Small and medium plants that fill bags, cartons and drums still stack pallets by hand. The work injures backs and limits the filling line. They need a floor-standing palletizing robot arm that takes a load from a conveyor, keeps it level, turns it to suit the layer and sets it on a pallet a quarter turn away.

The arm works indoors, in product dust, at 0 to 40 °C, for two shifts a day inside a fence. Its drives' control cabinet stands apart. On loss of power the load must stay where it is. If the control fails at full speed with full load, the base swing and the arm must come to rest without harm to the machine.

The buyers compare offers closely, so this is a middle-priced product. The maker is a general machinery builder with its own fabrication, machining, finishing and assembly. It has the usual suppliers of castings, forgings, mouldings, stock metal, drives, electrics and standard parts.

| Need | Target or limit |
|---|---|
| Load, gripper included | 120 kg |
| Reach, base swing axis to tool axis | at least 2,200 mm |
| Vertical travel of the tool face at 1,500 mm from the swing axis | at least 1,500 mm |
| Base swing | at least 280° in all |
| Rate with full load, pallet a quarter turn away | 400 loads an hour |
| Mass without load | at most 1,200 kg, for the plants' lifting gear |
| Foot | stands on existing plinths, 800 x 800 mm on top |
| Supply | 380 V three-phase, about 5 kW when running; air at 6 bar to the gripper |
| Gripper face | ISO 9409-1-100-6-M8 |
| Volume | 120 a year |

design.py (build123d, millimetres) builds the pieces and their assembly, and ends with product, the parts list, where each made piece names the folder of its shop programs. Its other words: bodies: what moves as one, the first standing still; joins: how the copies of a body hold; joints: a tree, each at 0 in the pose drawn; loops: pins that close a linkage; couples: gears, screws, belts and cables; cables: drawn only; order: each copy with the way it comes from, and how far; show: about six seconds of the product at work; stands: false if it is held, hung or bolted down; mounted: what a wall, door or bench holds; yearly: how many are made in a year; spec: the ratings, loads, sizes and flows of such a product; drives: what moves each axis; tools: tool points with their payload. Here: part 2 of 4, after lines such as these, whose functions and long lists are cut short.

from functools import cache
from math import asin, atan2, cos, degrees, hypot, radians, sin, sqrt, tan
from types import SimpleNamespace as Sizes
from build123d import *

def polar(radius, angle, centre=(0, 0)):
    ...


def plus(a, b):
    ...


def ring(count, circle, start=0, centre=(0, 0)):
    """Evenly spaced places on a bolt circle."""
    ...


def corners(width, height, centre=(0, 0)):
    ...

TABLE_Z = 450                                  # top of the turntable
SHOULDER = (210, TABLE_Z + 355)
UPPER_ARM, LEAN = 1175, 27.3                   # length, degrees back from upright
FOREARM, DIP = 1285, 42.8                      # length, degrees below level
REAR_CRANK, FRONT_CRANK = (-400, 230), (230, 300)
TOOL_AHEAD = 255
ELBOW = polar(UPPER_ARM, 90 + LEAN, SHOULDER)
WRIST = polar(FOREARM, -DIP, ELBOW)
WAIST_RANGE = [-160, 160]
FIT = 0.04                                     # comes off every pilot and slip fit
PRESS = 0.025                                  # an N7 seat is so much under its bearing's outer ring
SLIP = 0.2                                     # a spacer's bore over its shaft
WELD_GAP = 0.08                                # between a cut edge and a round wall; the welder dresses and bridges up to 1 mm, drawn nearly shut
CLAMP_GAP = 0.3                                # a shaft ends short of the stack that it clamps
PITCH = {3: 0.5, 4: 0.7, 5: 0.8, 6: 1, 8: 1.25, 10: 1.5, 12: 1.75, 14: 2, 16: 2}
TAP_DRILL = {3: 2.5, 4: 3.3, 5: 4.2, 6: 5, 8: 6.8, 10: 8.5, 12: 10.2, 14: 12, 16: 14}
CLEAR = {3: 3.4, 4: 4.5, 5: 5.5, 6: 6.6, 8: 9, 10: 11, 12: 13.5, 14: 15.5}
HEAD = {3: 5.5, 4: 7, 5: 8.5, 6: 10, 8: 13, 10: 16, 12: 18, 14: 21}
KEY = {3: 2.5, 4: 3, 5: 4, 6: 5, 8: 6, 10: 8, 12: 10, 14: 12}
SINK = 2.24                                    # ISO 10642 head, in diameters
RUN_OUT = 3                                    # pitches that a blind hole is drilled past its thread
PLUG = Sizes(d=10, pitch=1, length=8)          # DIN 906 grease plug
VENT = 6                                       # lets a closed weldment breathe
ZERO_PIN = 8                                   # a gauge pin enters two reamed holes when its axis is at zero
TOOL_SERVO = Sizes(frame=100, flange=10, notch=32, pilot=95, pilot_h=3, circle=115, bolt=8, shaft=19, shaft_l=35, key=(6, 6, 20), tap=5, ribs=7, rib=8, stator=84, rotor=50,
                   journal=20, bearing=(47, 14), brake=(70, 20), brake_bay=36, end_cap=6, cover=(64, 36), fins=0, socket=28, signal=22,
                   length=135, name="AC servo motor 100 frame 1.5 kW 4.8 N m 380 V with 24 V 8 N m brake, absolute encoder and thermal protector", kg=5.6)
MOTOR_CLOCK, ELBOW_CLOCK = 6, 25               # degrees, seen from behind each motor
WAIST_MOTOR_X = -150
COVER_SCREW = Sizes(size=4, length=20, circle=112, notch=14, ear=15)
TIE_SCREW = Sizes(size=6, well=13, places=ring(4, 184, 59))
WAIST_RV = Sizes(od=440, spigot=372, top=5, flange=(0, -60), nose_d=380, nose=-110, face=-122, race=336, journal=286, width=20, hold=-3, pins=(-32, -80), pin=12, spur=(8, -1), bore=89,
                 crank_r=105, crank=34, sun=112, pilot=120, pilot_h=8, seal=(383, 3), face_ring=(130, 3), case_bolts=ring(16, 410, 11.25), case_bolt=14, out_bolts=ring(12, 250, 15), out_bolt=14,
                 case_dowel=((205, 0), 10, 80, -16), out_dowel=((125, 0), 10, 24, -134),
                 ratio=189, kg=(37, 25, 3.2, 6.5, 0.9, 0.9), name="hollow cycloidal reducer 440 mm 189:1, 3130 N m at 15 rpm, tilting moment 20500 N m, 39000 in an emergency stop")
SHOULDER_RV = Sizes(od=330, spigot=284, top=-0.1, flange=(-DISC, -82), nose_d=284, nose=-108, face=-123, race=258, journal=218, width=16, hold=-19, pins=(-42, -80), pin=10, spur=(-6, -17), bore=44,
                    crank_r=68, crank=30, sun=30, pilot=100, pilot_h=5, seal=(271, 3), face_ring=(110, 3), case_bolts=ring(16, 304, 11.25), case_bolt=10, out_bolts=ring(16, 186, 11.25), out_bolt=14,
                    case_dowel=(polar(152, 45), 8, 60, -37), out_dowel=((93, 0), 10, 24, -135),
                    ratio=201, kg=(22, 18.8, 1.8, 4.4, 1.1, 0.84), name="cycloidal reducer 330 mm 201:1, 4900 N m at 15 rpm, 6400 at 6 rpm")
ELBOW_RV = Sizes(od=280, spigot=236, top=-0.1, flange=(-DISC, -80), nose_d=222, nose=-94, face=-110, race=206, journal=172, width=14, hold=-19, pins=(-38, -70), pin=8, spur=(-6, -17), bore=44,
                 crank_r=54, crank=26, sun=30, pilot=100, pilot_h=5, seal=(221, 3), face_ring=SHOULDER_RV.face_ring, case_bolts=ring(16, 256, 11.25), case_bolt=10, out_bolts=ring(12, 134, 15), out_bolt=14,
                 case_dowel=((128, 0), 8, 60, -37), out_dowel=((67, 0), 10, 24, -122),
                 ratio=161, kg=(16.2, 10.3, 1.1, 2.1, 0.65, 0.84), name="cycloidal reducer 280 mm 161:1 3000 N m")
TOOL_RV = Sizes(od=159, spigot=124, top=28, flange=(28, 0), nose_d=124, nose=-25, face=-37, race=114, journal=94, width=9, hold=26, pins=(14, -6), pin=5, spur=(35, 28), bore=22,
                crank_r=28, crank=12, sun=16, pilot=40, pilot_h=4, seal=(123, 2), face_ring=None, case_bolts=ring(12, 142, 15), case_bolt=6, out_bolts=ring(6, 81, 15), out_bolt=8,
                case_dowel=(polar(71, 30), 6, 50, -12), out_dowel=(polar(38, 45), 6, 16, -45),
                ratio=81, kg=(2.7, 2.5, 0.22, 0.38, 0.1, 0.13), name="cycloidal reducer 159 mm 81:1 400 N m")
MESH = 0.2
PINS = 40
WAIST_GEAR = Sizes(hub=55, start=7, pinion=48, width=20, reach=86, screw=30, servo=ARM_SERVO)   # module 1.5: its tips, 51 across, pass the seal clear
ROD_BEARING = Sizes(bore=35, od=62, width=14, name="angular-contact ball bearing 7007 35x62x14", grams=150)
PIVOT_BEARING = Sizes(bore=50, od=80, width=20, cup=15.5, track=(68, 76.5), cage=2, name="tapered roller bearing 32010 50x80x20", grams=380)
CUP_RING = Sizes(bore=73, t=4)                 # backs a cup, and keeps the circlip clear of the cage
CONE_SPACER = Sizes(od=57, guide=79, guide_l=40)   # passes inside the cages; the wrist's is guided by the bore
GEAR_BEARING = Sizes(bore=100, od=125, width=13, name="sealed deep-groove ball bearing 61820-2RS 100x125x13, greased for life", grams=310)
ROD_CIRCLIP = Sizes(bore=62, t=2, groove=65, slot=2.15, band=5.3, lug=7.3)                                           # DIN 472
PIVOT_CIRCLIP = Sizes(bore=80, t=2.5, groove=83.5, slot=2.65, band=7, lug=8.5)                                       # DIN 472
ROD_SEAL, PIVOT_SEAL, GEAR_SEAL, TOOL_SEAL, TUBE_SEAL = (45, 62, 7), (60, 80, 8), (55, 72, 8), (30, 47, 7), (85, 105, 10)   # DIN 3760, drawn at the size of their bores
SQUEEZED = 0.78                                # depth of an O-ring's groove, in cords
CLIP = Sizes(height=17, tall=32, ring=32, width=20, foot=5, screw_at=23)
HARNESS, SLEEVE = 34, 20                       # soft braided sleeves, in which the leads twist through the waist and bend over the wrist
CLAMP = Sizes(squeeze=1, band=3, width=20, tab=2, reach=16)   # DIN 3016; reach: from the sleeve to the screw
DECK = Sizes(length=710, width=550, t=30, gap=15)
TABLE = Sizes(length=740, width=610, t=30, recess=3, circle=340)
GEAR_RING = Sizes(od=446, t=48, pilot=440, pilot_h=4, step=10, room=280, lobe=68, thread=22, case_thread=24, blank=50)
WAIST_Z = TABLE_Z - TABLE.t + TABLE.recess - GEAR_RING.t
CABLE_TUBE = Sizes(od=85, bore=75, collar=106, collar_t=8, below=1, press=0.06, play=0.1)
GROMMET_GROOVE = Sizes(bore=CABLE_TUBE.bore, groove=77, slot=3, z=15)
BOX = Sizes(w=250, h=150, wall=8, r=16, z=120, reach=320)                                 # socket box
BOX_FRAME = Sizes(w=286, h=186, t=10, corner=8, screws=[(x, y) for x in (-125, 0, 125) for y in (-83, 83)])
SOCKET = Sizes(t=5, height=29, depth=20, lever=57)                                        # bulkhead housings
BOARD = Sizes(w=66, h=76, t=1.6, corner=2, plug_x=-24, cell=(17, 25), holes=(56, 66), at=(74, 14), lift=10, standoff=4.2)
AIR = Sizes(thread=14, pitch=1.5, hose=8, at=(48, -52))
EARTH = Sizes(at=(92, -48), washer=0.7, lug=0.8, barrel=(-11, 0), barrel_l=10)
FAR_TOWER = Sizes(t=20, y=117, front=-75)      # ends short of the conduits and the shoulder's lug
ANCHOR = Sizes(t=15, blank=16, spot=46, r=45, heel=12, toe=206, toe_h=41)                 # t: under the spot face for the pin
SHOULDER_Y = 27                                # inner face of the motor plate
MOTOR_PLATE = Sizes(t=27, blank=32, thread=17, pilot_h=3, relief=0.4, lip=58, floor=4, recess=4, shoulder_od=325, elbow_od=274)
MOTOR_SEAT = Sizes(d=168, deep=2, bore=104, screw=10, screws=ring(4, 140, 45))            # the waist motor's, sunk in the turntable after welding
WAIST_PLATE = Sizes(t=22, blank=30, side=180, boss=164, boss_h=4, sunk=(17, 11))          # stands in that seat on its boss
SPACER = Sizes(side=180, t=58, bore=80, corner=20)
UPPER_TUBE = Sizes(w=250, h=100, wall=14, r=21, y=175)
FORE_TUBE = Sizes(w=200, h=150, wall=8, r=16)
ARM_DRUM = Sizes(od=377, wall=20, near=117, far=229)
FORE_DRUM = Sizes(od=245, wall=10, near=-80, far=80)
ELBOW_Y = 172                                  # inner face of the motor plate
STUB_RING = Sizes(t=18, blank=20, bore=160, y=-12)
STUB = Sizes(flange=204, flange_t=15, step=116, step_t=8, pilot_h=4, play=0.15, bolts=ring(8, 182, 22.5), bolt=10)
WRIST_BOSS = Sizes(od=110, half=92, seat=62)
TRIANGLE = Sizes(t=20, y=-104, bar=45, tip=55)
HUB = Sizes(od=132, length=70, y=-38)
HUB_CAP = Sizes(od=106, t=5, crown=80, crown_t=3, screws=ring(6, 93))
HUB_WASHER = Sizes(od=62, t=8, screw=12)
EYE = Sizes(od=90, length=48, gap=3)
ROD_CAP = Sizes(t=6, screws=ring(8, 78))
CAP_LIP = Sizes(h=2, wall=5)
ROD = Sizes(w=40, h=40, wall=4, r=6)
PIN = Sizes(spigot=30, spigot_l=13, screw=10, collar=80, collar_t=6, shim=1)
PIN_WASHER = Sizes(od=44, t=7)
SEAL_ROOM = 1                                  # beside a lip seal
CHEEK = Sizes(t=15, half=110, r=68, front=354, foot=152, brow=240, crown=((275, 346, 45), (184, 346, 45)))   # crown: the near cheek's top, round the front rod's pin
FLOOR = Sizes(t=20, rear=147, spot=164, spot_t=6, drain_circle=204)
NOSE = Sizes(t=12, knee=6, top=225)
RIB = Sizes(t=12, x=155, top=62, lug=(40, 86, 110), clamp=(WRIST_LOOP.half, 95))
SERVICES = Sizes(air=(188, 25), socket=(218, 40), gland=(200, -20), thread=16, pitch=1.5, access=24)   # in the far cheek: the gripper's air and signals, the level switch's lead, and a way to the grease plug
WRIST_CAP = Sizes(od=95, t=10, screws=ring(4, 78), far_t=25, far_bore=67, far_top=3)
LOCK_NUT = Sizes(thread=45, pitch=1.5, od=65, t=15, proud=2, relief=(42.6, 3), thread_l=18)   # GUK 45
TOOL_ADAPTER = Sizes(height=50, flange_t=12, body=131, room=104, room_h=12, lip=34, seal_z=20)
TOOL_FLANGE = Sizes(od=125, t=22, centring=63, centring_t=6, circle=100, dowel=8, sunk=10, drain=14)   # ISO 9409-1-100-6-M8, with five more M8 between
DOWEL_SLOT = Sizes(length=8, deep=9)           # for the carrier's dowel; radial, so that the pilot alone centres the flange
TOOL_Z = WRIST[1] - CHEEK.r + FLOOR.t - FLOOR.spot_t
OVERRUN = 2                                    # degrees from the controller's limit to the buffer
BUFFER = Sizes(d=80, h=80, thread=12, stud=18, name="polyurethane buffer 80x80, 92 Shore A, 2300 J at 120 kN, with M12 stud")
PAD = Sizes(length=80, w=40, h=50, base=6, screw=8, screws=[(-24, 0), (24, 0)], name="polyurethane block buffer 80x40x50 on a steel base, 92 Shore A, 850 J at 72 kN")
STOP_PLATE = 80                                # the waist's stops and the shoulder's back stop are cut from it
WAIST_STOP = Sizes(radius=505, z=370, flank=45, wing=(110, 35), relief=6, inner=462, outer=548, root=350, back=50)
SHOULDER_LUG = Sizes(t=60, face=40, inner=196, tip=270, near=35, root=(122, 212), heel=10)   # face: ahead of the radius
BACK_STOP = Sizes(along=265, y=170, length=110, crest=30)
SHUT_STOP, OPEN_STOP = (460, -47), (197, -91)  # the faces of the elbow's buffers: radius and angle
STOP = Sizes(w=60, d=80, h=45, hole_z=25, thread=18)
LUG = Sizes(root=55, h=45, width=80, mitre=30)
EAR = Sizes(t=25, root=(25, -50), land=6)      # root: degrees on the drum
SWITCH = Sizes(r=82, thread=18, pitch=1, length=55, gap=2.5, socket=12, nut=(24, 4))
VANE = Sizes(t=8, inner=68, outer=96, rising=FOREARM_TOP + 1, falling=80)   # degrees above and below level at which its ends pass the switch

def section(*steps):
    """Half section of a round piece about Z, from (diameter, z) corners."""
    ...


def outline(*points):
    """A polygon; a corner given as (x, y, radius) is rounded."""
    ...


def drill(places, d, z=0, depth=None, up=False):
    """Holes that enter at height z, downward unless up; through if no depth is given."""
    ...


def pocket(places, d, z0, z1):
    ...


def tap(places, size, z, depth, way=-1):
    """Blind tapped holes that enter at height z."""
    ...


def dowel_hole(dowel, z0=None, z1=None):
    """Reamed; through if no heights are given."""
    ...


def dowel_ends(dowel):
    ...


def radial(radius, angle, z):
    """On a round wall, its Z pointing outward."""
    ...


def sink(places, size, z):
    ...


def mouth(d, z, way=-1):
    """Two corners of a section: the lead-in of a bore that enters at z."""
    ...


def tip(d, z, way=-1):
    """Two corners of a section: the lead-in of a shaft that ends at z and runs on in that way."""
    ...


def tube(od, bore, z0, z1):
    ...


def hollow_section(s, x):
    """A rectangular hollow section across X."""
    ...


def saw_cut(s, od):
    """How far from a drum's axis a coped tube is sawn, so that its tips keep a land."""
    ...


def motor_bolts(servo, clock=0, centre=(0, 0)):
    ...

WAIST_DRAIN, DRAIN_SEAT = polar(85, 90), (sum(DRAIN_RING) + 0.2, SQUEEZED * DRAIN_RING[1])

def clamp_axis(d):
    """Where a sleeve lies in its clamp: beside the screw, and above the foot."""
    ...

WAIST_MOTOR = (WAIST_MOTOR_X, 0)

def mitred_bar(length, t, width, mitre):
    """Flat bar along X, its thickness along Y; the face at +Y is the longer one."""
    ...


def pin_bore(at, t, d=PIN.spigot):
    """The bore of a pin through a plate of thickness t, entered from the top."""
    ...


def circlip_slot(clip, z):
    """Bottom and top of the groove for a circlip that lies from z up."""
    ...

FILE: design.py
BOSS_CLIP = WRIST_BOSS.seat - CUP_RING.t


def make_wrist_boss():
    """One plain bore, so that both seats are cut in one pass; circlips are their shoulders."""
    b, bore, clip = WRIST_BOSS, PIVOT_BEARING.od - PRESS, PIVOT_CIRCLIP
    with BuildPart() as piece:
        revolve(section(*mouth(bore, -b.half, 1)[::-1], *tip(b.od, -b.half, 1), *tip(b.od, b.half)[::-1], *mouth(bore, b.half)), Axis.Z)
        for z in (-BOSS_CLIP, BOSS_CLIP - clip.t):
            pocket([(0, 0)], clip.groove, *circlip_slot(clip, z))
    return piece.part


# ================================================================ linkage
def make_triangle():
    t = TRIANGLE
    with BuildPart() as piece:
        with BuildSketch():
            for a, b in (((0, 0), REAR_CRANK), ((0, 0), FRONT_CRANK), (REAR_CRANK, FRONT_CRANK)):
                with Locations(Pos(*a) * Rot(0, 0, degrees(atan2(b[1] - a[1], b[0] - a[0])))):
                    Rectangle(hypot(b[0] - a[0], b[1] - a[1]), t.bar, align=(Align.MIN, Align.CENTER))
            with Locations(REAR_CRANK, FRONT_CRANK):
                Circle(t.tip)
            Circle(HUB.od / 2 + WELD_GAP, mode=Mode.SUBTRACT)
        extrude(amount=t.t)
        pin_bore(REAR_CRANK, t.t)
        pin_bore(FRONT_CRANK, t.t)
    return piece.part


def bearing_stack(seal, bearing, clip, backing=0):
    """Heights in a housing: the first bearing, the circlip, the second bearing and its end."""
    first = seal[2] + SEAL_ROOM
    second = first + bearing.width + 2 * backing + clip.t
    return first, first + bearing.width + backing, second, second + bearing.width


EYE_STACK = bearing_stack(ROD_SEAL, ROD_BEARING, ROD_CIRCLIP)
HUB_STACK = bearing_stack(PIVOT_SEAL, PIVOT_BEARING, PIVOT_CIRCLIP, CUP_RING.t)
CAP_THREAD = 12


def bearing_housing(s, clip, stack, screws):
    bore = clip.bore - PRESS
    with BuildPart() as piece:
        revolve(section(*mouth(bore, 0, 1)[::-1], *tip(s.od, 0, 1), (s.od, s.length), *mouth(bore, s.length)), Axis.Z)
        pocket([(0, 0)], clip.groove, *circlip_slot(clip, stack[1]))
        tap(screws, 5, s.length, CAP_THREAD)
    return piece.part


def make_triangle_hub():
    return bearing_housing(HUB, PIVOT_CIRCLIP, HUB_STACK, HUB_CAP.screws)


def make_cup_ring():
    return tube(PIVOT_BEARING.od - SLIP, CUP_RING.bore, 0, CUP_RING.t)


def make_hub_spacer():
    """Its length is ground to the cups' distance as measured, which sets the bearings' preload."""
    bore, length = PIVOT_BEARING.bore + SLIP, 2 * CUP_RING.t + PIVOT_CIRCLIP.t
    with BuildPart() as piece:
        revolve(section(*mouth(bore, 0, 1)[::-1], (CONE_SPACER.od, 0), (CONE_SPACER.od, length), *mouth(bore, length)), Axis.Z)
    return piece.part


def make_rod_eye():
    return bearing_housing(EYE, ROD_CIRCLIP, EYE_STACK, ROD_CAP.screws)


def cap_lip(bore):
    """Corners of the lip that centres a cap, from the axis outward."""
    room = bore - 2 * CAP_LIP.wall
    return [(0, 1), (room, 1), (room, -CAP_LIP.h), *tip(bore - PRESS - 2 * FIT, -CAP_LIP.h, 1), (bore - PRESS - 2 * FIT, 0)]


def make_rod_cap():
    with BuildPart() as piece:
        revolve(section(*cap_lip(ROD_BEARING.od), (EYE.od, 0), *tip(EYE.od, ROD_CAP.t)[::-1], (0, ROD_CAP.t)), Axis.Z)
        drill(ROD_CAP.screws, CLEAR[5])
    return piece.part


def make_hub_cap():
    c = HUB_CAP
    with BuildPart() as piece:
        revolve(section(*cap_lip(PIVOT_BEARING.od), (c.od, 0), (c.od, c.t), (c.crown, c.t), *tip(c.crown, c.t + c.crown_t)[::-1], (0, c.t + c.crown_t)), Axis.Z)
        sink(c.screws, 5, c.t)
    return piece.part


PIN_THREAD = 25


def rod_pin(collar_t):
    """Its spigot goes into the plate, whose face is z = 0; the seal runs on the shoulder."""
    p, lift = PIN, collar_t + EYE.gap
    shoulder, end = lift + EYE_STACK[0], lift + EYE_STACK[3] - CLAMP_GAP
    collar = [(p.spigot - FIT / 2, 0), (p.collar, 0), (p.collar, collar_t), (ROD_SEAL[0], collar_t)] if collar_t else [(p.spigot - FIT / 2, p.shim), (ROD_SEAL[0], p.shim)]
    with BuildPart() as piece:
        revolve(section((TAP_DRILL[p.screw], -p.spigot_l), *tip(p.spigot - FIT / 2, -p.spigot_l, 1), *collar, *tip(ROD_SEAL[0], shoulder)[::-1],
                        (ROD_BEARING.bore, shoulder), *tip(ROD_BEARING.bore, end)[::-1], (TAP_DRILL[p.screw], end)), Axis.Z)
        pocket([(0, 0)], p.screw, end, end - PIN_THREAD)
        pocket([(0, 0)], p.screw, -p.spigot_l, PIN_THREAD - p.spigot_l)
    return piece.part


def make_rod_pin():
    return rod_pin(0)


def make_collar_pin():
    return rod_pin(PIN.collar_t)


def end_washer(s, screw):
    with BuildPart() as piece:
        revolve(section((0, 0), (s.od, 0), *tip(s.od, s.t)[::-1], (0, s.t)), Axis.Z)
        sink([(0, 0)], screw, s.t)
    return piece.part


def make_pin_washer():
    return end_washer(PIN_WASHER, PIN.screw)


def make_hub_washer():
    return end_washer(HUB_WASHER, HUB_WASHER.screw)


ROD_VENT = (80, 0)


def rod(length):
    start = saw_cut(ROD, EYE.od)
    with BuildPart() as piece:
        extrude(hollow_section(ROD, start), length - 2 * start)
        pocket([(0, 0), (length, 0)], EYE.od + 2 * WELD_GAP, -ROD.h, ROD.h)
        pocket([ROD_VENT], VENT / 2, -ROD.h, 0)
    return piece.part


def make_rear_rod():
    return rod(UPPER_ARM)


def make_front_rod():
    return rod(FOREARM)


STUB_HUB = STUB_RING.y - HUB.y                 # from the stub's seat to the hub
STUB_END = STUB_HUB + HUB_STACK[3] - CLAMP_GAP
STUB_THREAD = 26


def make_stub_shaft():
    s, step, shoulder = STUB, STUB.flange_t + STUB.step_t, STUB_HUB + HUB_STACK[0]
    with BuildPart() as piece:
        revolve(section((0, -s.pilot_h), *tip(STUB_RING.bore - s.play, -s.pilot_h, 1), (STUB_RING.bore - s.play, 0), (s.flange, 0), *tip(s.flange, s.flange_t)[::-1], (s.step, s.flange_t),
                        *tip(s.step, step)[::-1], (PIVOT_SEAL[0], step), *tip(PIVOT_SEAL[0], shoulder)[::-1], (PIVOT_BEARING.bore, shoulder), *tip(PIVOT_BEARING.bore, STUB_END)[::-1], (0, STUB_END)), Axis.Z)
        tap([(0, 0)], HUB_WASHER.screw, STUB_END, STUB_THREAD)
        drill(s.bolts, CLEAR[s.bolt])
    return piece.part


# ================================================================ wrist
CHEEK_IN = CHEEK.half - CHEEK.t
PIVOT_BORE = PIVOT_SEAL[0]
PIVOT_END = WRIST_BOSS.seat + PIVOT_BEARING.width
NUT_Z = CHEEK.half + LOCK_NUT.proud


def cheek(*top):
    c = CHEEK
    with BuildPart() as piece:
        with BuildSketch():
            add(outline((0, -c.r), (c.front, -c.r), *top, (0, c.r)))
            Circle(c.r)
        extrude(amount=c.t)
        pin_bore((0, 0), c.t, PIVOT_BORE)
        drill(WRIST_CAP.screws, 6)
    return piece.part


def make_near_cheek():
    with BuildPart() as piece:
        add(cheek((CHEEK.front, CHEEK.brow), *CHEEK.crown, (CHEEK.foot, CHEEK.r)))
        pin_bore(FRONT_CRANK, CHEEK.t)
    return piece.part


ADAPTER_PLUG = Sizes(angle=90, z=20)           # grease fill, in the side between two case screws
GREASE_WAY = (TOOL_AHEAD, TOOL_Z - WRIST[1] + TOOL_RV.top + ADAPTER_PLUG.z)


def make_far_cheek():
    with BuildPart() as piece:
        add(cheek((CHEEK.front, CHEEK.r)))
        for (x, z), d in ((GREASE_WAY, SERVICES.access), (SERVICES.air, AIR.thread), (SERVICES.socket, SERVICES.thread), (SERVICES.gland, SERVICES.thread), ((SWITCH.r, 0), SWITCH.thread)):
            drill([(x, -z)], d)
    return piece.part


TOOL_ZERO, *FLOOR_DRAINS = ring(4, FLOOR.drain_circle, 135)   # the gauge pin comes from a bar on the flange's bore and dowel


def make_wrist_floor():
    """Built about the tool axis."""
    f, seat = FLOOR, FLOOR.t - FLOOR.spot_t
    with BuildPart() as piece:
        with Locations((f.rear - TOOL_AHEAD, 0)):
            Box(CHEEK.front - f.rear, 2 * CHEEK_IN, f.t, align=(Align.MIN, Align.CENTER, Align.MIN))
        revolve(section((0, 0), (TOOL_RV.nose_d, 0), *mouth(TOOL_RV.nose_d, seat)[::-1], (f.spot, seat), (f.spot, f.t), (0, f.t)), Axis.Z, mode=Mode.SUBTRACT)
        drill(TOOL_RV.case_bolts, TOOL_RV.case_bolt)
        dowel_hole(TOOL_RV.case_dowel)
        drill([TOOL_ZERO], ZERO_PIN)
        drill(FLOOR_DRAINS, VENT)
    return piece.part


def make_wrist_nose():
    low = FLOOR.t - CHEEK.r
    with BuildPart() as piece:
        extrude(outline((-CHEEK_IN, low), (CHEEK_IN, low), (CHEEK_IN, CHEEK.r), (NOSE.knee, CHEEK.r, 6), (-CHEEK_IN, NOSE.top)), NOSE.t)
    return piece.part


RIB_SCREW = plus(RIB.clamp, (-clamp_axis(SLEEVE)[0], 0))


def make_wrist_rib():
    low, (first, last, high) = FLOOR.t - CHEEK.r, RIB.lug
    with BuildPart() as piece:
        extrude(outline((-CHEEK_IN, low), (CHEEK_IN, low), (CHEEK_IN, RIB.top), (last, RIB.top), (last, high, 6), (first, high, 6), (first, RIB.top), (-CHEEK_IN, RIB.top)), RIB.t)
        drill([RIB_SCREW], 6)
    return piece.part


SHAFT_SEAT_END = -(NUT_Z - LOCK_NUT.relief[1] - 1)
SHAFT_THREAD = SHAFT_SEAT_END - LOCK_NUT.relief[1]
SHAFT_END = SHAFT_THREAD - LOCK_NUT.thread_l


def make_wrist_shaft():
    """Its head is the cap on the near cheek; the thread is M45 x 1.5."""
    c, n, seat, track = WRIST_CAP, LOCK_NUT, PIVOT_BEARING.bore, PIVOT_BORE - FIT / 2
    with BuildPart() as piece:
        revolve(section((0, SHAFT_END), *tip(n.thread, SHAFT_END, 1), (n.thread, SHAFT_THREAD), (n.relief[0], SHAFT_THREAD), (n.relief[0], SHAFT_SEAT_END), *tip(seat, SHAFT_SEAT_END, 1),
                        (seat, PIVOT_END), *tip(track, PIVOT_END, 1), (track, CHEEK.half), (c.od, CHEEK.half), *tip(c.od, CHEEK.half + c.t)[::-1], (0, CHEEK.half + c.t)), Axis.Z)
        drill(c.screws, CLEAR[6])
        pocket(c.screws, WRIST_SUNK[0], CHEEK.half + c.t, CHEEK.half + c.t - WRIST_SUNK[1])
    return piece.part


WRIST_SUNK = (11, 4)


def make_wrist_sleeve():
    """Its length is ground to the cups' distance as measured, which sets the bearings' preload; its belly keeps it in line until the shaft comes."""
    s, bore, half = CONE_SPACER, PIVOT_BEARING.bore + SLIP, WRIST_BOSS.seat
    with BuildPart() as piece:
        revolve(section(*mouth(bore, -half, 1)[::-1], (s.od, -half), (s.od, -s.guide_l / 2), *tip(s.guide, -s.guide_l / 2, 1), *tip(s.guide, s.guide_l / 2)[::-1], (s.od, s.guide_l / 2), (s.od, half),
                        *mouth(bore, half)), Axis.Z)
    return piece.part


def make_wrist_collar():
    """Bears in the far cheek and carries the far seal."""
    length, bore = NUT_Z - PIVOT_END, PIVOT_BEARING.bore + FIT
    with BuildPart() as piece:
        revolve(section(*mouth(bore, 0, 1)[::-1], *tip(PIVOT_BORE - FIT / 2, 0, 1), (PIVOT_BORE - FIT / 2, length), (bore, length)), Axis.Z)
    return piece.part


def make_nut_cap():
    c = WRIST_CAP
    with BuildPart() as piece:
        revolve(section((0, c.far_t - c.far_top), (c.far_bore, c.far_t - c.far_top), (c.far_bore, 0), (c.od, 0), *tip(c.od, c.far_t)[::-1], (0, c.far_t)), Axis.Z)
        drill(c.screws, CLEAR[6])
    return piece.part


ADAPTER_THREAD = 18


def make_tool_adapter():
    a, pilot_h, floor = TOOL_ADAPTER, MOTOR_PLATE.pilot_h, TOOL_ADAPTER.height - MOTOR_PLATE.recess
    with BuildPart() as piece:
        revolve(section((a.room, -pilot_h), *tip(TOOL_RV.race - FIT, -pilot_h, 1), (TOOL_RV.race - FIT, 0), (TOOL_RV.od, 0), (TOOL_RV.od, a.flange_t), (a.body, a.flange_t), *tip(a.body, a.height)[::-1],
                        *mouth(TOOL_SERVO.pilot, a.height), (TOOL_SERVO.pilot, floor), *mouth(TOOL_SEAL[1], floor), (TOOL_SEAL[1], a.seal_z + a.room_h), (a.lip, a.seal_z + a.room_h),
                        (a.lip, a.room_h + a.flange_t + 2), (a.room, a.room_h + a.flange_t + 2)), Axis.Z)
        drill(TOOL_RV.case_bolts, CLEAR[TOOL_RV.case_bolt])
        tap(motor_bolts(TOOL_SERVO), TOOL_SERVO.bolt, a.height, ADAPTER_THREAD)
        dowel_hole(TOOL_RV.case_dowel)
        with Locations(radial(a.body / 2, ADAPTER_PLUG.angle, ADAPTER_PLUG.z)):
            Hole(PLUG.d / 2, a.body / 4)
    return piece.part


GRIPPER_HOLES = ring(12, TOOL_FLANGE.circle, 30)
DOWEL_HOLE, GRIPPER_SCREWS = GRIPPER_HOLES[0], GRIPPER_HOLES[1:]
SLOT_AT, SLOT_W = TOOL_RV.out_dowel[0], TOOL_RV.out_dowel[1] + FIT / 2
SLOT_ANGLE = degrees(atan2(SLOT_AT[1], SLOT_AT[0]))


def make_tool_flange():
    """z = 0 is the face that takes the gripper."""
    f, floor = TOOL_FLANGE, TOOL_FLANGE.t - TOOL_RV.pilot_h - 1
    with BuildPart() as piece:
        revolve(section((0, f.centring_t), (f.centring, f.centring_t), *mouth(f.centring, 0, 1)[::-1], *tip(f.od, 0, 1), *tip(f.od, f.t)[::-1], *mouth(TOOL_RV.pilot, f.t), (TOOL_RV.pilot, floor), (0, floor)), Axis.Z)
        drill(TOOL_RV.out_bolts, CLEAR[TOOL_RV.out_bolt])
        pocket(TOOL_RV.out_bolts, HEAD[TOOL_RV.out_bolt] + 1, 0, f.sunk)
        drill(GRIPPER_SCREWS, 8)
        drill([DOWEL_HOLE], f.dowel)
        with BuildSketch(Plane.XY.offset(f.t)):
            with Locations(SLOT_AT):
                SlotOverall(DOWEL_SLOT.length, SLOT_W, rotation=SLOT_ANGLE)
        extrude(amount=-DOWEL_SLOT.deep, mode=Mode.SUBTRACT)
        drill([(0, 0)], f.drain)
    return piece.part


# ================================================================ stops
HORN_ANGLE = -degrees(atan2(DECK.width, DECK.length))
HORN_SKEW = 180 - WAIST_RANGE[1] - OVERRUN


def on_flank(way, along=0):
    """A place on the horn's flank, which is parallel to the waist lug as that meets the buffer."""
    angle = HORN_ANGLE - way * HORN_SKEW
    return polar(STOP_PLATE / 2 + BUFFER.h, angle + way * 90, polar(WAIST_STOP.radius + along, angle))


HORN_SEATS = [(on_flank(way), HORN_ANGLE - way * (HORN_SKEW + 90)) for way in (1, -1)]
BUFFER_THREAD = BUFFER.stud + 3


def buffer_hole(*places):
    """Each place lies on the seat, its Z pointing outward."""
    with Locations(*places):
        Hole(BUFFER.thread / 2, BUFFER_THREAD)
        Hole(TAP_DRILL[BUFFER.thread] / 2, BUFFER_THREAD + RUN_OUT * PITCH[BUFFER.thread])


def make_waist_horn():
    """Embraces a corner of the deck, so that both its buffers are seen and changed from outside."""
    s, (x, y), (length, width) = WAIST_STOP, (DECK.length / 2, -DECK.width / 2), WAIST_STOP.wing
    with BuildPart() as piece:
        extrude(outline((x, y + s.relief), (x + s.relief, y), (x, y - s.relief), (x - s.relief, y), (x - length, y), (x - length, y - width), on_flank(1, -s.flank), on_flank(1, s.flank),
                        on_flank(-1, s.flank), on_flank(-1, -s.flank), (x + width, y + length), (x, y + length)), STOP_PLATE)
        buffer_hole(*[Pos(*at) * radial(0, angle, STOP_PLATE / 2) for at, angle in HORN_SEATS])
    return piece.part


def make_waist_lug():
    """Hooks round a corner of the turntable and hangs outside the deck's; x is the radius, y = 0 the table's top."""
    s, corner, low = WAIST_STOP, round(hypot(TABLE.length, TABLE.width) / 2) + 1, WAIST_STOP.z - BUFFER.d / 2 - TABLE_Z
    with BuildPart() as piece:
        extrude(outline((s.root, 0), (corner, 0), (corner, -TABLE.t - 2), (s.inner, -TABLE.t - 2), (s.inner, low), (s.outer, low), (s.outer, s.back, 30), (s.root + s.back, s.back),
                        (s.root, s.back / 4)), STOP_PLATE / 2, both=True)
    return piece.part


def make_shoulder_lug():
    """Stands on the arm's drum and reaches over the shoulder drum; x is the radius."""
    s, foot = SHOULDER_LUG, ARM_DRUM.od / 2
    with BuildPart() as piece:
        extrude(outline((foot, s.root[0]), (s.inner, s.root[0] + foot - s.inner), (s.inner, s.near), (s.tip, s.near), (s.tip, s.root[0]), (foot + s.heel, s.root[1]), (foot, s.root[1])), s.t)
    return piece.part


BACK_SEAT = BACK_STOP.y - FAR_TOWER.y


def make_back_stop():
    """Stands with y = 0 on the far tower plate; the buffer sits on x = 0."""
    s, high = BACK_STOP, BACK_SEAT + BUFFER.d / 2 + 2
    with BuildPart() as piece:
        extrude(outline((0, 0), (s.length, 0), (s.length, s.crest / 2), (s.crest, high), (0, high)), STOP_PLATE / 2, both=True)
        buffer_hole(Pos(0, BACK_SEAT) * Rot(0, -90, 0))
    return piece.part


def make_stop_block():
    """The buffer sits on its face at +X."""
    with BuildPart() as piece:
        Box(STOP.w, STOP.d, STOP.h, align=(Align.CENTER, Align.CENTER, Align.MIN))
        with Locations(*[Pos(STOP.w / 2, y, STOP.hole_z) * Rot(0, 90, 0) for y, _ in PAD.screws]):
            Hole(TAP_DRILL[PAD.screw] / 2, STOP.thread + RUN_OUT * PITCH[PAD.screw])
            Hole(PAD.screw / 2, STOP.thread)
    return piece.part


LUG_LENGTH = LUG.root - LUG.h / 2 * tan(radians(LUG.mitre))


def make_stop_lug():
    """Its square end meets the buffer; the long face is welded."""
    return mitred_bar(LUG_LENGTH, LUG.h, LUG.width, LUG.mitre)


def make_stop_ear():
    """Stands on the forearm's drum and carries a lug round the reducer's flange."""
    out, seat = OPEN_STOP[0] + LUG.width / 2 + EAR.land, FORE_DRUM.od / 2 + WELD_GAP
    first, last = (polar(seat - 1, angle) for angle in EAR.root)
    with BuildPart() as piece:
        with BuildSketch():
            add(outline((0, 0), first, (out, EAR.land, 8), (out, -LUG.root - EAR.land, 8), last))
            Circle(seat, mode=Mode.SUBTRACT)
        extrude(amount=EAR.t)
    return piece.part


# ================================================================ bought: servo motors, flange at z = 0, shaft toward -Z, sockets toward -X
def bay(s):
    """Where the stator's room ends and the brake's begins."""
    return s.length - s.brake_bay


def motor_bearings(s):
    return 2, bay(s) - s.bearing[1]


def socket_spots(s):
    """The power socket, and on the large frame the brake's, on the housing; the encoder's on the cover: (x, y, z, diameter)."""
    spots = [(-s.frame / 2 - 6, 0, bay(s) - s.socket, s.socket)]
    if s.fins:
        spots.append((-s.frame / 2 - 6, 0, bay(s) + s.brake_bay / 2, s.brake_socket))
    return spots + [(-s.cover[0] / 2 - (32 if s.fins else 6), 0, s.length + s.cover[1] / 2 - 1, s.signal)]


SOCKET_L = 12
MOTOR_COVER_SCREWS = ring(4, COVER_SCREW.circle, 45)


def add_socket(x, y, z, d, root):
    with Locations(Pos(x, y, z) * Rot(0, -90, 0)):
        Box(d + 10, d + 10, root, align=(Align.CENTER, Align.CENTER, Align.MAX))
        Cylinder(d / 2, SOCKET_L, align=(Align.CENTER, Align.CENTER, Align.MIN))


def make_servo_housing(s):
    half, (race, width), front = s.frame / 2, s.bearing, motor_bearings(s)[0] + s.bearing[1]
    grooves = [(k - (s.ribs - 1) / 2) * s.rib for k in range(s.ribs)]
    with BuildPart() as piece:
        with BuildSketch():
            RectangleRounded(s.frame, s.frame, s.frame / 15)
        extrude(amount=s.flange)
        with BuildSketch():
            Rectangle(s.frame, s.frame)
            with Locations(*corners(2 * s.notch + s.frame, 2 * s.notch + s.frame)):
                RectangleRounded(s.frame, s.frame, s.frame / 14, mode=Mode.SUBTRACT)
        extrude(amount=s.length)
        for z0, z1 in ((s.flange + 16, bay(s) - 6), (bay(s) + 6, s.length - s.end_cap - 4)):
            with BuildSketch(Plane.XY.offset(z0)):
                with PolarLocations(half, 4):
                    with Locations(*[(0, g) for g in grooves if abs(g) > s.rib]):
                        Rectangle(6, s.rib / 2)
            extrude(amount=z1 - z0, mode=Mode.SUBTRACT)
        with BuildSketch(*[Plane.XY.offset(seam - 0.5) for seam in (s.flange + 10, bay(s), s.length - s.end_cap)]):
            Rectangle(s.frame + 2, s.frame + 2)
            Rectangle(s.frame - 2, s.frame - 2, mode=Mode.SUBTRACT)
        extrude(amount=1, mode=Mode.SUBTRACT)
        revolve(section((0, -s.pilot_h), *tip(s.pilot - FIT, -s.pilot_h, 1), (s.pilot - FIT, 0), (0, 0)), Axis.Z)
        for spot in socket_spots(s)[:-1]:
            add_socket(*spot, 10)
        neck = s.journal + 1
        revolve(section((0, -s.pilot_h), (neck, -s.pilot_h), (neck, front - width), (race, front - width), (race, front), (s.stator, front), (s.stator, bay(s) - width), (race, bay(s) - width), (race, bay(s)),
                        (neck, bay(s)), (neck, bay(s) + 4), (s.brake[0] + 4, bay(s) + 4), (s.brake[0] + 4, s.length - 6), (neck, s.length - 6), (neck, s.length), (0, s.length)), Axis.Z, mode=Mode.SUBTRACT)
        drill(motor_bolts(s), CLEAR[s.bolt])
        if s.fins:
            tie = TIE_SCREW
            with BuildSketch(Plane.XY.offset(s.length)):
                with Locations(*tie.places):
                    Circle(tie.well / 2)
                    Circle(HEAD[tie.size] / 2, mode=Mode.SUBTRACT)
                    RegularPolygon(KEY[tie.size] / 2, 6, major_radius=False)
            extrude(amount=-KEY[tie.size], mode=Mode.SUBTRACT)
            pocket(MOTOR_COVER_SCREWS, COVER_SCREW.size, s.length, s.length - 6)
    return piece.part

def make_servo_cover(s):
    d, h = s.cover
    with BuildPart() as piece:
        revolve(section((0, s.length), (d, s.length), (d, s.length + h - 5), (d - 22, s.length + h), (0, s.length + h)), Axis.Z)
        if s.fins:
            with BuildSketch(Plane.XY.offset(s.length)):
                with PolarLocations(d / 2 + 2, s.fins, 5):
                    Rectangle(10, 4)
                with PolarLocations(d / 2 + 2, 4, 45):
                    Rectangle(20, 27, mode=Mode.SUBTRACT)
            extrude(amount=h - 10)
            with BuildSketch(Plane.XY.offset(s.length)):
                with Locations(*MOTOR_COVER_SCREWS):
                    Circle(COVER_SCREW.notch / 2)
            extrude(amount=COVER_SCREW.ear)
            pocket(MOTOR_COVER_SCREWS, COVER_SCREW.notch, s.length + COVER_SCREW.ear, s.length + h)
            pocket(MOTOR_COVER_SCREWS, CLEAR[COVER_SCREW.size], s.length, s.length + h)
        add_socket(*socket_spots(s)[-1], 36 if s.fins else 10)
        pocket([(0, 0)], d - 10, s.length, s.length + h - 8)
    return piece.part


def make_servo_stator(s):
    """Laminations with the winding heads at both ends."""
    low, high, head = motor_bearings(s)[0] + s.bearing[1] + 2, motor_bearings(s)[1] - 2, s.frame / 9
    bore, coil = s.rotor + 2, s.stator - 12
    with BuildPart() as piece:
        revolve(section((bore + 6, low), (coil, low), (coil, low + head), (s.stator, low + head), (s.stator, high - head), (coil, high - head), (coil, high), (bore + 6, high),
                        (bore + 6, high - head), (bore, high - head), (bore, low + head), (bore + 6, low + head)), Axis.Z)
    return piece.part


def key_seat(s):
    """Middle of the shaft's key."""
    return 0, (s.shaft / 2 + s.key[1] / 2 - round(0.6 * s.key[1], 1)), -s.shaft_l + 5 + s.key[2] / 2


def make_servo_rotor(s):
    """Shaft with its key and magnet core; the thin end carries the encoder's disc."""
    low, high, head = motor_bearings(s)[0] + s.bearing[1] + FIT, motor_bearings(s)[1] - FIT, s.frame / 9 + 2
    shaft, journal, collar = s.shaft - FIT / 2, s.journal - FIT, s.journal + 8
    with BuildPart() as piece:
        revolve(section((0, -s.shaft_l), *tip(shaft, -s.shaft_l, 1), (shaft, -s.pilot_h), (journal, -s.pilot_h), (journal, low), (collar, low), (collar, low + head), (s.rotor, low + head), (s.rotor, high - head),
                        (collar, high - head), (collar, high), (journal, high), (journal, s.length - 8), (10, s.length - 8), (10, s.length + 10), (s.cover[0] / 2, s.length + 10), (s.cover[0] / 2, s.length + 12), (0, s.length + 12)), Axis.Z)
        with Locations(key_seat(s)):
            Box(*s.key)
        pocket([(0, 0)], s.tap, -s.shaft_l, -s.shaft_l + 3 * s.tap)
    return piece.part


def make_servo_bearing(s):
    return tube(s.bearing[0], s.journal, 0, s.bearing[1])


def make_servo_brake(s):
    """Coil body, armature and friction plate."""
    (d, h), z, bore = s.brake, bay(s) + 4, s.journal + 0.4
    with BuildPart() as piece:
        revolve(section((bore + 8, z), (d, z), (d, z + 0.6 * h), (d - 8, z + 0.6 * h), (d - 8, z + 0.85 * h), (d, z + 0.85 * h), (d, z + h), (bore, z + h), (bore, z + 0.7 * h), (bore + 8, z + 0.7 * h)), Axis.Z)
    return piece.part


def make_servo_encoder(s):
    """The encoder's board on its ring, over the code disc."""
    d, z = s.cover[0] - 18, s.length
    with BuildPart() as piece:
        revolve(section((d - 6, z), (d, z), (d, z + 15.6), (0, z + 15.6), (0, z + 14), (d - 6, z + 14)), Axis.Z)
        with Locations(*[(x, y, z + 16.6) for x, y in ring(3, d / 2)]):
            Box(d / 5, d / 5, 2)
    return piece.part


def make_plug(socket):
    """Right-angle circular plug: coupling nut on the socket, the lead leaves along +X."""
    with BuildPart() as piece:
        revolve(section((socket, 1), (socket + 8, 1), (socket + 8, 16), (socket + 2, 18), (socket + 2, PLUG_BEND), (0, PLUG_BEND), (0, SOCKET_L), (socket, SOCKET_L)), Axis.Z)
        with Locations((0, 0, PLUG_BEND)):
            Sphere(socket / 2 + 2)
        with Locations(Pos(0, 0, PLUG_BEND) * Rot(0, 90, 0)):
            Cylinder(socket / 2, PLUG_LEG, align=(Align.CENTER, Align.CENTER, Align.MIN))
            with Locations((0, 0, PLUG_LEG - 7)):
                Cylinder(socket / 2 + 3, 10)
    return piece.part


PLUG_BEND, PLUG_LEG = 32, 42


# ================================================================ bought: reducers
def o_ring_groove(mean, cord, z, way=-1):
    wide, deep = 1.4 * cord, SQUEEZED * cord
    return section((mean - wide, z), (mean + wide, z), (mean + wide, z + way * deep), (mean - wide, z + way * deep))


def o_ring_z(cord, z, way=-1):
    return z + way * (SQUEEZED - 0.5) * cord


def pin_circle(rv):
    return (rv.race + rv.journal) / 2


def tapped_case(rv):
    return rv is SHOULDER_RV or rv is ELBOW_RV


def make_reducer_case(rv):
    """Flange, pin ring and the lip that seals the carrier."""
    (top, low), (pin_top, pin_low), lip = rv.flange, rv.pins, rv.journal + 9
    neck = [(rv.spigot - FIT, top), *tip(rv.spigot - FIT, rv.top)[::-1]] if rv.top > top else []
    with BuildPart() as piece:
        revolve(section((lip, rv.nose), *tip(rv.nose_d - FIT, rv.nose, 1), (rv.nose_d - FIT, low), (rv.od, low), (rv.od, top), *neck, (rv.race + 2 * EDGE, rv.top), (rv.race, rv.top - EDGE), (rv.race, pin_top),
                        (pin_circle(rv), pin_top), (pin_circle(rv), pin_low), (rv.race, pin_low), (rv.race, rv.nose + 5), (lip, rv.nose + 5)), Axis.Z)
        with Locations(*[(x, y, (pin_top + pin_low) / 2) for x, y in ring(PINS, pin_circle(rv))]):
            Cylinder(rv.pin / 2, pin_top - pin_low - 1)
        revolve(o_ring_groove(*rv.seal, seal_face(rv)), Axis.Z, mode=Mode.SUBTRACT)
        if tapped_case(rv):
            pocket(rv.case_bolts, rv.case_bolt, top, top - CASE_THREAD)
        else:
            drill(rv.case_bolts, CLEAR[rv.case_bolt])
        dowel_hole(rv.case_dowel)
    return piece.part


CASE_THREAD = 42


def seal_face(rv):
    return rv.top if rv is TOOL_RV else min(rv.top, 0)


def out_thread(rv):
    return 2 * rv.out_bolt


def cranks(rv):
    return ring(3, 2 * rv.crank_r)


def posts(rv):
    return ring(3, 2 * rv.crank_r, 60)


def make_reducer_carrier(rv):
    """Output flange and hold flange, joined by three posts."""
    (pin_top, pin_low), journal, hub = rv.pins, rv.journal - FIT, rv.journal + 8
    upper, lower, end = pin_top + rv.width + FIT, pin_low - rv.width - FIT, rv.face - rv.pilot_h
    with BuildPart() as piece:
        revolve(section((rv.bore, pin_top), (journal, pin_top), (journal, upper), (hub, upper), (hub, rv.hold), (rv.bore, rv.hold)), Axis.Z)
        with Locations(*[(x, y, (pin_top + pin_low) / 2) for x, y in posts(rv)]):
            Cylinder(rv.crank / 2 + 2, pin_top - pin_low)
        bore = PLUG.d if rv is TOOL_RV else rv.bore
        revolve(section((bore, end), *tip(rv.pilot - FIT, end, 1), (rv.pilot - FIT, rv.face), (hub, rv.face), (hub, lower), (journal, lower), (journal, pin_low), (bore, pin_low)), Axis.Z)
        pocket(cranks(rv), rv.crank, rv.hold, pin_low - 8)
        pocket(rv.out_bolts, rv.out_bolt, rv.face, rv.face + out_thread(rv))
        dowel_hole(rv.out_dowel, *dowel_ends(rv.out_dowel))
        if rv.face_ring:
            revolve(o_ring_groove(*rv.face_ring, rv.face, 1), Axis.Z, mode=Mode.SUBTRACT)
        if rv is WAIST_RV:
            pocket([(0, 0)], CENTRE_JOURNAL[0], rv.hold, rv.hold - CENTRE_JOURNAL[1])
            pocket([WAIST_DRAIN], 8, rv.face, pin_low)
    return piece.part


def make_reducer_bearing(rv):
    return tube(rv.race, rv.journal, 0, rv.width)


def disc_t(rv):
    return (rv.pins[0] - rv.pins[1]) / 2 - 1


def make_reducer_disc(rv):
    """One lobe fewer than there are pins. It is drawn concentric and clear of them"""
    crest, lobes = (pin_circle(rv) - rv.pin) / 2 - 0.3, PINS - 1
    with BuildPart() as piece:
        with BuildSketch():
            Circle(crest)
            with PolarLocations(crest + rv.pin / 4, lobes):
                Circle(0.62 * rv.pin, mode=Mode.SUBTRACT)
        extrude(amount=disc_t(rv))
        drill([(0, 0)], rv.bore + 4)
        drill(cranks(rv), rv.crank)
        drill(posts(rv), rv.crank + 8)
    return piece.part


def make_reducer_crank(rv):
    """Eccentric shaft with its spur gear."""
    gear, (top, low) = 2 * (rv.crank_r - MESH) - rv.sun, rv.spur
    with BuildPart() as piece:
        revolve(section((0, rv.pins[1] - 8), (rv.crank, rv.pins[1] - 8), (rv.crank, low), (gear, low), (gear, top), (0, top)), Axis.Z)
    return piece.part


CENTRE_JOURNAL = (104, 20)


def make_centre_gear():
    """The pinion drives its wheel, and its sun the three cranks; the bearing is pressed on its hub and floats in the turntable."""
    rv, g = WAIST_RV, WAIST_GEAR
    wheel, low = 2 * (-WAIST_MOTOR_X - MESH) - g.pinion, WAIST_MOTOR_Z - g.reach + 1
    journal, foot = CENTRE_JOURNAL[0] - FIT, rv.hold - CENTRE_JOURNAL[1] + FIT
    hub, end = GEAR_BEARING.bore + PRESS, GEAR_RING.t + GEAR_BEARING.width
    with BuildPart() as piece:
        revolve(section((rv.bore, foot), (journal, foot), (journal, rv.hold + FIT), (rv.sun, rv.hold + FIT), (rv.sun, low), (wheel, low), (wheel, low + g.width - 2), (wheel - 30, low + g.width - 2),
                        (wheel - 30, low + 8), (rv.sun, low + 8), (rv.sun, GEAR_RING.t), (hub, GEAR_RING.t), *tip(hub, end)[::-1], (rv.bore, end)), Axis.Z)
    return piece.part


WAIST_MOTOR_Z = TABLE_Z - MOTOR_SEAT.deep + WAIST_PLATE.t - WAIST_Z


def gear_screw_z(g):
    return -g.reach + g.servo.tap + 1


def make_input_gear(g):
    """In the motor's coordinates: keyed on the shaft, and drawn against its end by a screw."""
    s = g.servo
    with BuildPart() as piece:
        revolve(section((CLEAR[s.tap], gear_screw_z(g)), (HEAD[s.tap] + 1, gear_screw_z(g)), (HEAD[s.tap] + 1, -g.reach), *tip(g.pinion, -g.reach, 1), (g.pinion, g.width - g.reach),
                        *tip(g.hub, g.width - g.reach, 1), (g.hub, -g.start), *mouth(s.shaft, -g.start), (s.shaft, -s.shaft_l), (CLEAR[s.tap], -s.shaft_l)), Axis.Z)
        with Locations((0, key_seat(s)[1], -s.shaft_l + 2)):
            Box(s.key[0] + FIT, s.key[1] + 0.6, s.shaft_l, align=(Align.CENTER, Align.CENTER, Align.MIN), mode=Mode.SUBTRACT)
    return piece.part


# ================================================================ bought: small parts
@cache
def make_cap_screw(size, length):
    """ISO 4762."""
    with BuildPart() as piece:
        revolve(section((0, -length), (size - 1.2, -length), (size, 0.6 - length), (size, 0), (HEAD[size], 0), (HEAD[size], 0.9 * size), (0.9 * HEAD[size], size), (0, size)), Axis.Z)
        with BuildSketch(Plane.XY.offset(size)):
            RegularPolygon(KEY[size] / 2, 6, major_radius=False)
        extrude(amount=-0.55 * size, mode=Mode.SUBTRACT)
    return piece.part


@cache
def make_sunk_screw(size, length):
    """ISO 10642."""
    with BuildPart() as piece:
        revolve(section((0, -length), (0.8 * size, -length), (size, 0.1 * size - length), (size, -(SINK - 1) * size / 2), (SINK * size, 0), (0, 0)), Axis.Z)
        with BuildSketch():
            RegularPolygon(0.3 * size, 6, major_radius=False)
        extrude(amount=-0.44 * size, mode=Mode.SUBTRACT)
    return piece.part


def make_socket_plug(d, length):
    """DIN 906 or ISO 4026."""
    with BuildPart() as piece:
        Cylinder(d / 2, length, align=(Align.CENTER, Align.CENTER, Align.MAX))
        with BuildSketch():
            RegularPolygon(d / 4, 6, major_radius=False)
        extrude(amount=-0.4 * d, mode=Mode.SUBTRACT)
    return piece.part


@cache
def make_dowel(d, length):
    """ISO 2338."""
    with BuildPart() as piece:
        Cylinder(d / 2, length, align=(Align.CENTER, Align.CENTER, Align.MIN))
        chamfer(piece.edges().filter_by(GeomType.CIRCLE), d / 10)
    return piece.part


def make_washer(s):
    return tube(s.od, s.bore, 0, s.t)


EDGE = 0.6                                     # corner of a bearing ring or a seal


def race_line(b):
    return b.bore + 0.45 * (b.od - b.bore)


def raceway(b, play):
    """The groove of the inner ring, or with play the rolling elements that run in it."""
    line, edge = race_line(b) + play, b.width / 4 + play / 2
    return [(line, edge), (line - 3, edge), (line - 3, b.width - edge), (line, b.width - edge)]


def make_inner_ring(b):
    with BuildPart() as piece:
        revolve(section((b.bore, EDGE), (b.bore + 2 * EDGE, 0), (race_line(b), 0), *raceway(b, 0), (race_line(b), b.width), (b.bore + 2 * EDGE, b.width), (b.bore, b.width - EDGE)), Axis.Z)
    return piece.part


def make_outer_ring(b):
    """With the rolling elements."""
    with BuildPart() as piece:
        revolve(section((race_line(b) + FIT, 1), (race_line(b) + 6, 1), (race_line(b) + 6, 0), (b.od - 2 * EDGE, 0), (b.od, EDGE), (b.od, b.width - EDGE), (b.od - 2 * EDGE, b.width),
                        (race_line(b) + 6, b.width), (race_line(b) + 6, b.width - 1), (race_line(b) + FIT, b.width - 1), *raceway(b, FIT)[::-1]), Axis.Z)
    return piece.part


def make_cup(b):
    """Its back is z = 0."""
    with BuildPart() as piece:
        revolve(section((b.track[0], 0), (b.od - 2 * EDGE, 0), (b.od, EDGE), (b.od, b.cup), (b.track[1], b.cup)), Axis.Z)
    return piece.part


def make_cone(b):
    """With the rollers and the cage, which stands proud of the cup's back."""
    (small, large), front, rib = (d - FIT for d in b.track), b.bore + 11, b.bore + 18
    with BuildPart() as piece:
        revolve(section((b.bore, EDGE), (b.bore + 2 * EDGE, 0), (front, 0), (front, -b.cage), (small - 2, -b.cage), (small, 0), (large, b.cup), (large - 2, b.cup + b.cage), (rib, b.cup + b.cage),
                        (rib, b.width), (b.bore + 2 * EDGE, b.width), (b.bore, b.width - EDGE)), Axis.Z)
    return piece.part


def make_lip_seal(bore, od, width):
    with BuildPart() as piece:
        revolve(section((bore + 1, 0), (od, 0), (od, width - EDGE), (od - 2 * EDGE, width), (od - 3, width), (od - 3, 2), (bore + 5, 2), (bore + 4, width - 1), (bore, width - 2)), Axis.Z)
    return piece.part


def make_o_ring(mean, cord):
    with BuildPart() as piece:
        Torus(mean / 2, cord / 2)
    return piece.part


def make_circlip(clip):
    r = clip.groove / 2
    eyes = [polar(r - clip.lug / 2, way * 22) for way in (1, -1)]
    with BuildPart() as piece:
        with BuildSketch():
            Circle(r)
            Circle(r - clip.band, mode=Mode.SUBTRACT)
            with Locations(*eyes):
                Circle(clip.lug / 2 - 0.2)
            Polygon((0, 0), polar(2 * r, -18), polar(2 * r, 18), align=None, mode=Mode.SUBTRACT)
        extrude(amount=clip.t)
        drill(eyes, 2.5)
    return piece.part


def make_shim_pack(bearing, od, clip):
    """Between the inner rings; packed to the circlip's thickness as measured, which sets the preload."""
    return tube(od, bearing.bore + SLIP, 0, clip.t)


def make_lock_nut():
    n = LOCK_NUT
    with BuildPart() as piece:
        revolve(section((n.thread, 0), (n.od - 9, 0), (n.od, 2.5), (n.od, n.t), (n.thread, n.t)), Axis.Z)
        with PolarLocations(n.od / 2, 4):
            Box(5, 6, 3 * n.t, mode=Mode.SUBTRACT)
    return piece.part


def make_buffer(b):
    with BuildPart() as piece:
        revolve(section((0, -b.stud), (b.thread, -b.stud), (b.thread, 0), (b.d, 0), (b.d, b.h - 2), (b.d - 4, b.h), (0, b.h)), Axis.Z)
    return piece.part


def make_block_buffer():
    with BuildPart() as piece:
        Box(PAD.length, PAD.w, PAD.h, align=(Align.CENTER, Align.CENTER, Align.MIN))
        chamfer(piece.edges().group_by(Axis.Z)[-1], 2)
        drill(PAD.screws, CLEAR[PAD.screw])
        pocket(PAD.screws, HEAD[PAD.screw] + 1, PAD.base, PAD.h)
    return piece.part


def make_conduit_clip(d, height=CLIP.height):
    """The conduit runs along X; the screw is at the origin."""
    c, stem = CLIP, height - CLIP.ring / 2 + 6
    with BuildPart() as piece:
        with BuildSketch(Plane.YZ):
            with Locations((c.screw_at, height)):
                Circle(c.ring / 2)
            Polygon((-7, 0), (c.screw_at + 9, 0), (c.screw_at + 9, stem), (c.screw_at - 9, stem), (c.screw_at - 9, c.foot), (-7, c.foot), align=None)
            with Locations((c.screw_at, height)):
                Circle(d / 2 + 0.25, mode=Mode.SUBTRACT)
        extrude(amount=c.width / 2, both=True)
        drill([(0, 0)], CLEAR[6])
    return piece.part


def make_sleeve_clamp(d):
    """The sleeve runs along X; the screw is at the origin."""
    c, (across, high) = CLAMP, clamp_axis(d)
    with BuildPart() as piece:
        with BuildSketch(Plane.YZ):
            with Locations((across, high)):
                Circle(high)
            Polygon((-8, 0), (across + c.band, 0), (across + c.band, c.tab), (-8, c.tab), align=None)
            with Locations((across, high)):
                Circle(high - c.band, mode=Mode.SUBTRACT)
        extrude(amount=c.width / 2, both=True)
        drill([(0, 0)], CLEAR[6])
    return piece.part


SWITCH_FACE = FORE_TUBE.h / 2 + VANE.t + SWITCH.gap - CHEEK.half   # from the far cheek's outer face


def make_level_switch():
    """Its sensing face is z = 0."""
    s = SWITCH
    with BuildPart() as piece:
        revolve(section((0, 0), *tip(s.thread, 0, 1), (s.thread, s.length), (s.socket, s.length), (s.socket, s.length + SOCKET_L), (0, s.length + SOCKET_L)), Axis.Z)
    return piece.part


def make_switch_nut():
    with BuildPart() as piece:
        with BuildSketch():
            RegularPolygon(SWITCH.nut[0] / 2, 6, major_radius=False)
            Circle(SWITCH.thread / 2, mode=Mode.SUBTRACT)
        extrude(amount=SWITCH.nut[1])
    return piece.part


GLAND = Sizes(flats=20, stud=12, h=20, bore=5)


def make_cable_gland():
    g = GLAND
    with BuildPart() as piece:
        with BuildSketch():
            RegularPolygon(g.flats / 2, 6, major_radius=False)
        extrude(amount=g.h - 6)
        revolve(section((0, -g.stud), (SERVICES.thread, -g.stud), (SERVICES.thread, g.h - 3), (SERVICES.thread - 6, g.h), (0, g.h)), Axis.Z)
        drill([(0, 0)], g.bore)
    return piece.part


def make_socket(s):
    """Bulkhead housing with its insert and two locking levers."""
    (w, h), (cut_w, cut_h), (columns, rows) = s.flange, s.cut, s.poles
    with BuildPart() as piece:
        with BuildSketch():
            RectangleRounded(w, h, 4)
        extrude(amount=SOCKET.t)
        with BuildSketch():
            RectangleRounded(w, cut_h + 7, 5)
        extrude(amount=SOCKET.height)
        with BuildSketch(Plane.YZ):
            for way in (1, -1):
                with Locations((way * (cut_h / 2 - 12), SOCKET.height - 11)):
                    SlotOverall(28, 10, rotation=way * 25)
        extrude(amount=SOCKET.lever / 2, both=True)
        with BuildSketch(Plane.XY.offset(SOCKET.height)):
            RectangleRounded(cut_w, cut_h, 2)
        extrude(amount=-10, mode=Mode.SUBTRACT)
        with BuildSketch():
            RectangleRounded(cut_w - 1, cut_h - 1, 2)
        extrude(amount=-SOCKET.depth)
        with BuildSketch(Plane.XY.offset(SOCKET.height - 10)):
            with GridLocations(cut_w / (columns + 1), cut_h / (rows + 1), columns, rows):
                Circle(s.pole / 2)
        extrude(amount=-8, mode=Mode.SUBTRACT)
        drill(corners(*s.holes), CLEAR[4])
    return piece.part


AIR_STUD, AIR_BODY = 15, 18


def make_air_fitting():
    with BuildPart() as piece:
        with BuildSketch():
            RegularPolygon(8.5, 6, major_radius=False)
        extrude(amount=6)
        revolve(section((0, -AIR_STUD), (AIR.thread, -AIR_STUD), (AIR.thread, AIR_BODY), (0, AIR_BODY)), Axis.Z)
        drill([(0, 0)], AIR.hose - 2)
    return piece.part


def make_gripper_socket():
    with BuildPart() as piece:
        with BuildSketch():
            RegularPolygon(9.5, 6, major_radius=False)
        extrude(amount=5)
        revolve(section((0, -CHEEK.t), (SERVICES.thread, -CHEEK.t), (SERVICES.thread, 14), (11, 14), (11, 6), (8, 6), (8, 13), (0, 13)), Axis.Z)
    return piece.part


def make_shim():
    """A pack of 0 to 2 mm brings the two eyes of a rod into one plane."""
    return tube(42, PIN.spigot + 0.1, 0, PIN.shim)


WEDGE_WASHER = Sizes(od=13.5, bore=8.7, t=2.5)


def make_wedge_washer():
    return tube(WEDGE_WASHER.od, WEDGE_WASHER.bore, 0, WEDGE_WASHER.t)


def make_lock_washer():
    return tube(11, 6.4, 0, EARTH.washer)


def make_earth_lug():
    """Ring terminal with its barrel bent up."""
    e = EARTH
    with BuildPart() as piece:
        with BuildSketch():
            Circle(6)
            Rectangle(-e.barrel[0], 5, align=(Align.MAX, Align.CENTER))
        extrude(amount=e.lug)
        with Locations(e.barrel):
            Cylinder(3, e.barrel_l, align=(Align.CENTER, Align.CENTER, Align.MIN))
        drill([(0, 0)], 6.4)
    return piece.part


def make_grommet():
    """Lines the cable tube's lower end, which is z = 0; its barb snaps into the groove."""
    g, bore, rim, stem = GROMMET_GROOVE, CABLE_TUBE.bore - 6, CABLE_TUBE.od - 1, CABLE_TUBE.bore - 2 * SLIP
    with BuildPart() as piece:
        revolve(section((bore, 0), (bore + 8, -4), (rim, -4), (rim, 0), (stem, 0), (stem, g.z + SLIP), (g.groove - 1, g.z + SLIP), (stem - 1, g.z + g.slot + 1), (bore, g.z + g.slot + 1)), Axis.Z)
    return piece.part


def make_standoff():
    return tube(BOARD.standoff, 3, 0, BOARD.lift)


FERRITE = Sizes(od=32, bore=6, length=20)


def make_ferrite():
    with BuildPart() as piece:
        add(tube(FERRITE.od, FERRITE.bore, -FERRITE.length / 2, FERRITE.length / 2))
        fillet(piece.edges().filter_by(GeomType.CIRCLE).sort_by(SortBy.RADIUS)[-2:], 4)
    return piece.part


# ================================================================ where things stand
def facing(at, y, angle=0):
    """In the arm's plane at (x, z), turned by angle in it; Z points to the near side."""
    return Location(Plane((at[0], y, at[1]), (cos(radians(angle)), 0, sin(radians(angle))), (0, -1, 0)))


FLIP = Rot(180, 0, 0)


def up(z):
    return Pos(0, 0, z)


def each(frame, places, z, flip=False):
    return [frame * Pos(x, y, z) * (FLIP if flip else Pos()) for x, y in places]


J1 = up(WAIST_Z)
J2 = facing(SHOULDER, SHOULDER_Y)
J3 = facing(ELBOW, ELBOW_Y) * FLIP
J4 = Pos(WRIST[0] + TOOL_AHEAD, 0, TOOL_Z)
M1 = Pos(*WAIST_MOTOR, WAIST_Z + WAIST_MOTOR_Z) * Rot(0, 0, 180)
M2 = J2 * up(MOTOR_PLATE.t + SPACER.t) * Rot(0, 0, MOTOR_CLOCK)
M3 = J3 * up(MOTOR_PLATE.t + SPACER.t) * Rot(0, 0, ELBOW_CLOCK)
ADAPTER = J4 * up(TOOL_RV.top)
M4 = ADAPTER * up(TOOL_ADAPTER.height) * Rot(0, 0, -90)
FLANGE = J4 * up(TOOL_RV.face - TOOL_FLANGE.t)
UPPER = facing(SHOULDER, UPPER_TUBE.y, 90 + LEAN)
FORE = facing(ELBOW, 0, -DIP)
PIVOT = facing(WRIST, 0)
STUB_SEAT = facing(ELBOW, STUB_RING.y)
HUB_AT = facing(ELBOW, HUB.y)
PANEL = Location(Plane((-BOX.reach - BOX_FRAME.t, 0, BOX.z), (0, -1, 0), (-1, 0, 0)))
ROD_JOINTS = [plus(SHOULDER, REAR_CRANK), plus(ELBOW, REAR_CRANK), plus(ELBOW, FRONT_CRANK), plus(WRIST, FRONT_CRANK)]
PIN_AT = [facing(at, y) for at, y in zip(ROD_JOINTS, (TRIANGLE.y, TRIANGLE.y, TRIANGLE.y, -CHEEK.half))]
PIN_PLATES = (ANCHOR.t, TRIANGLE.t, TRIANGLE.t, CHEEK.t)
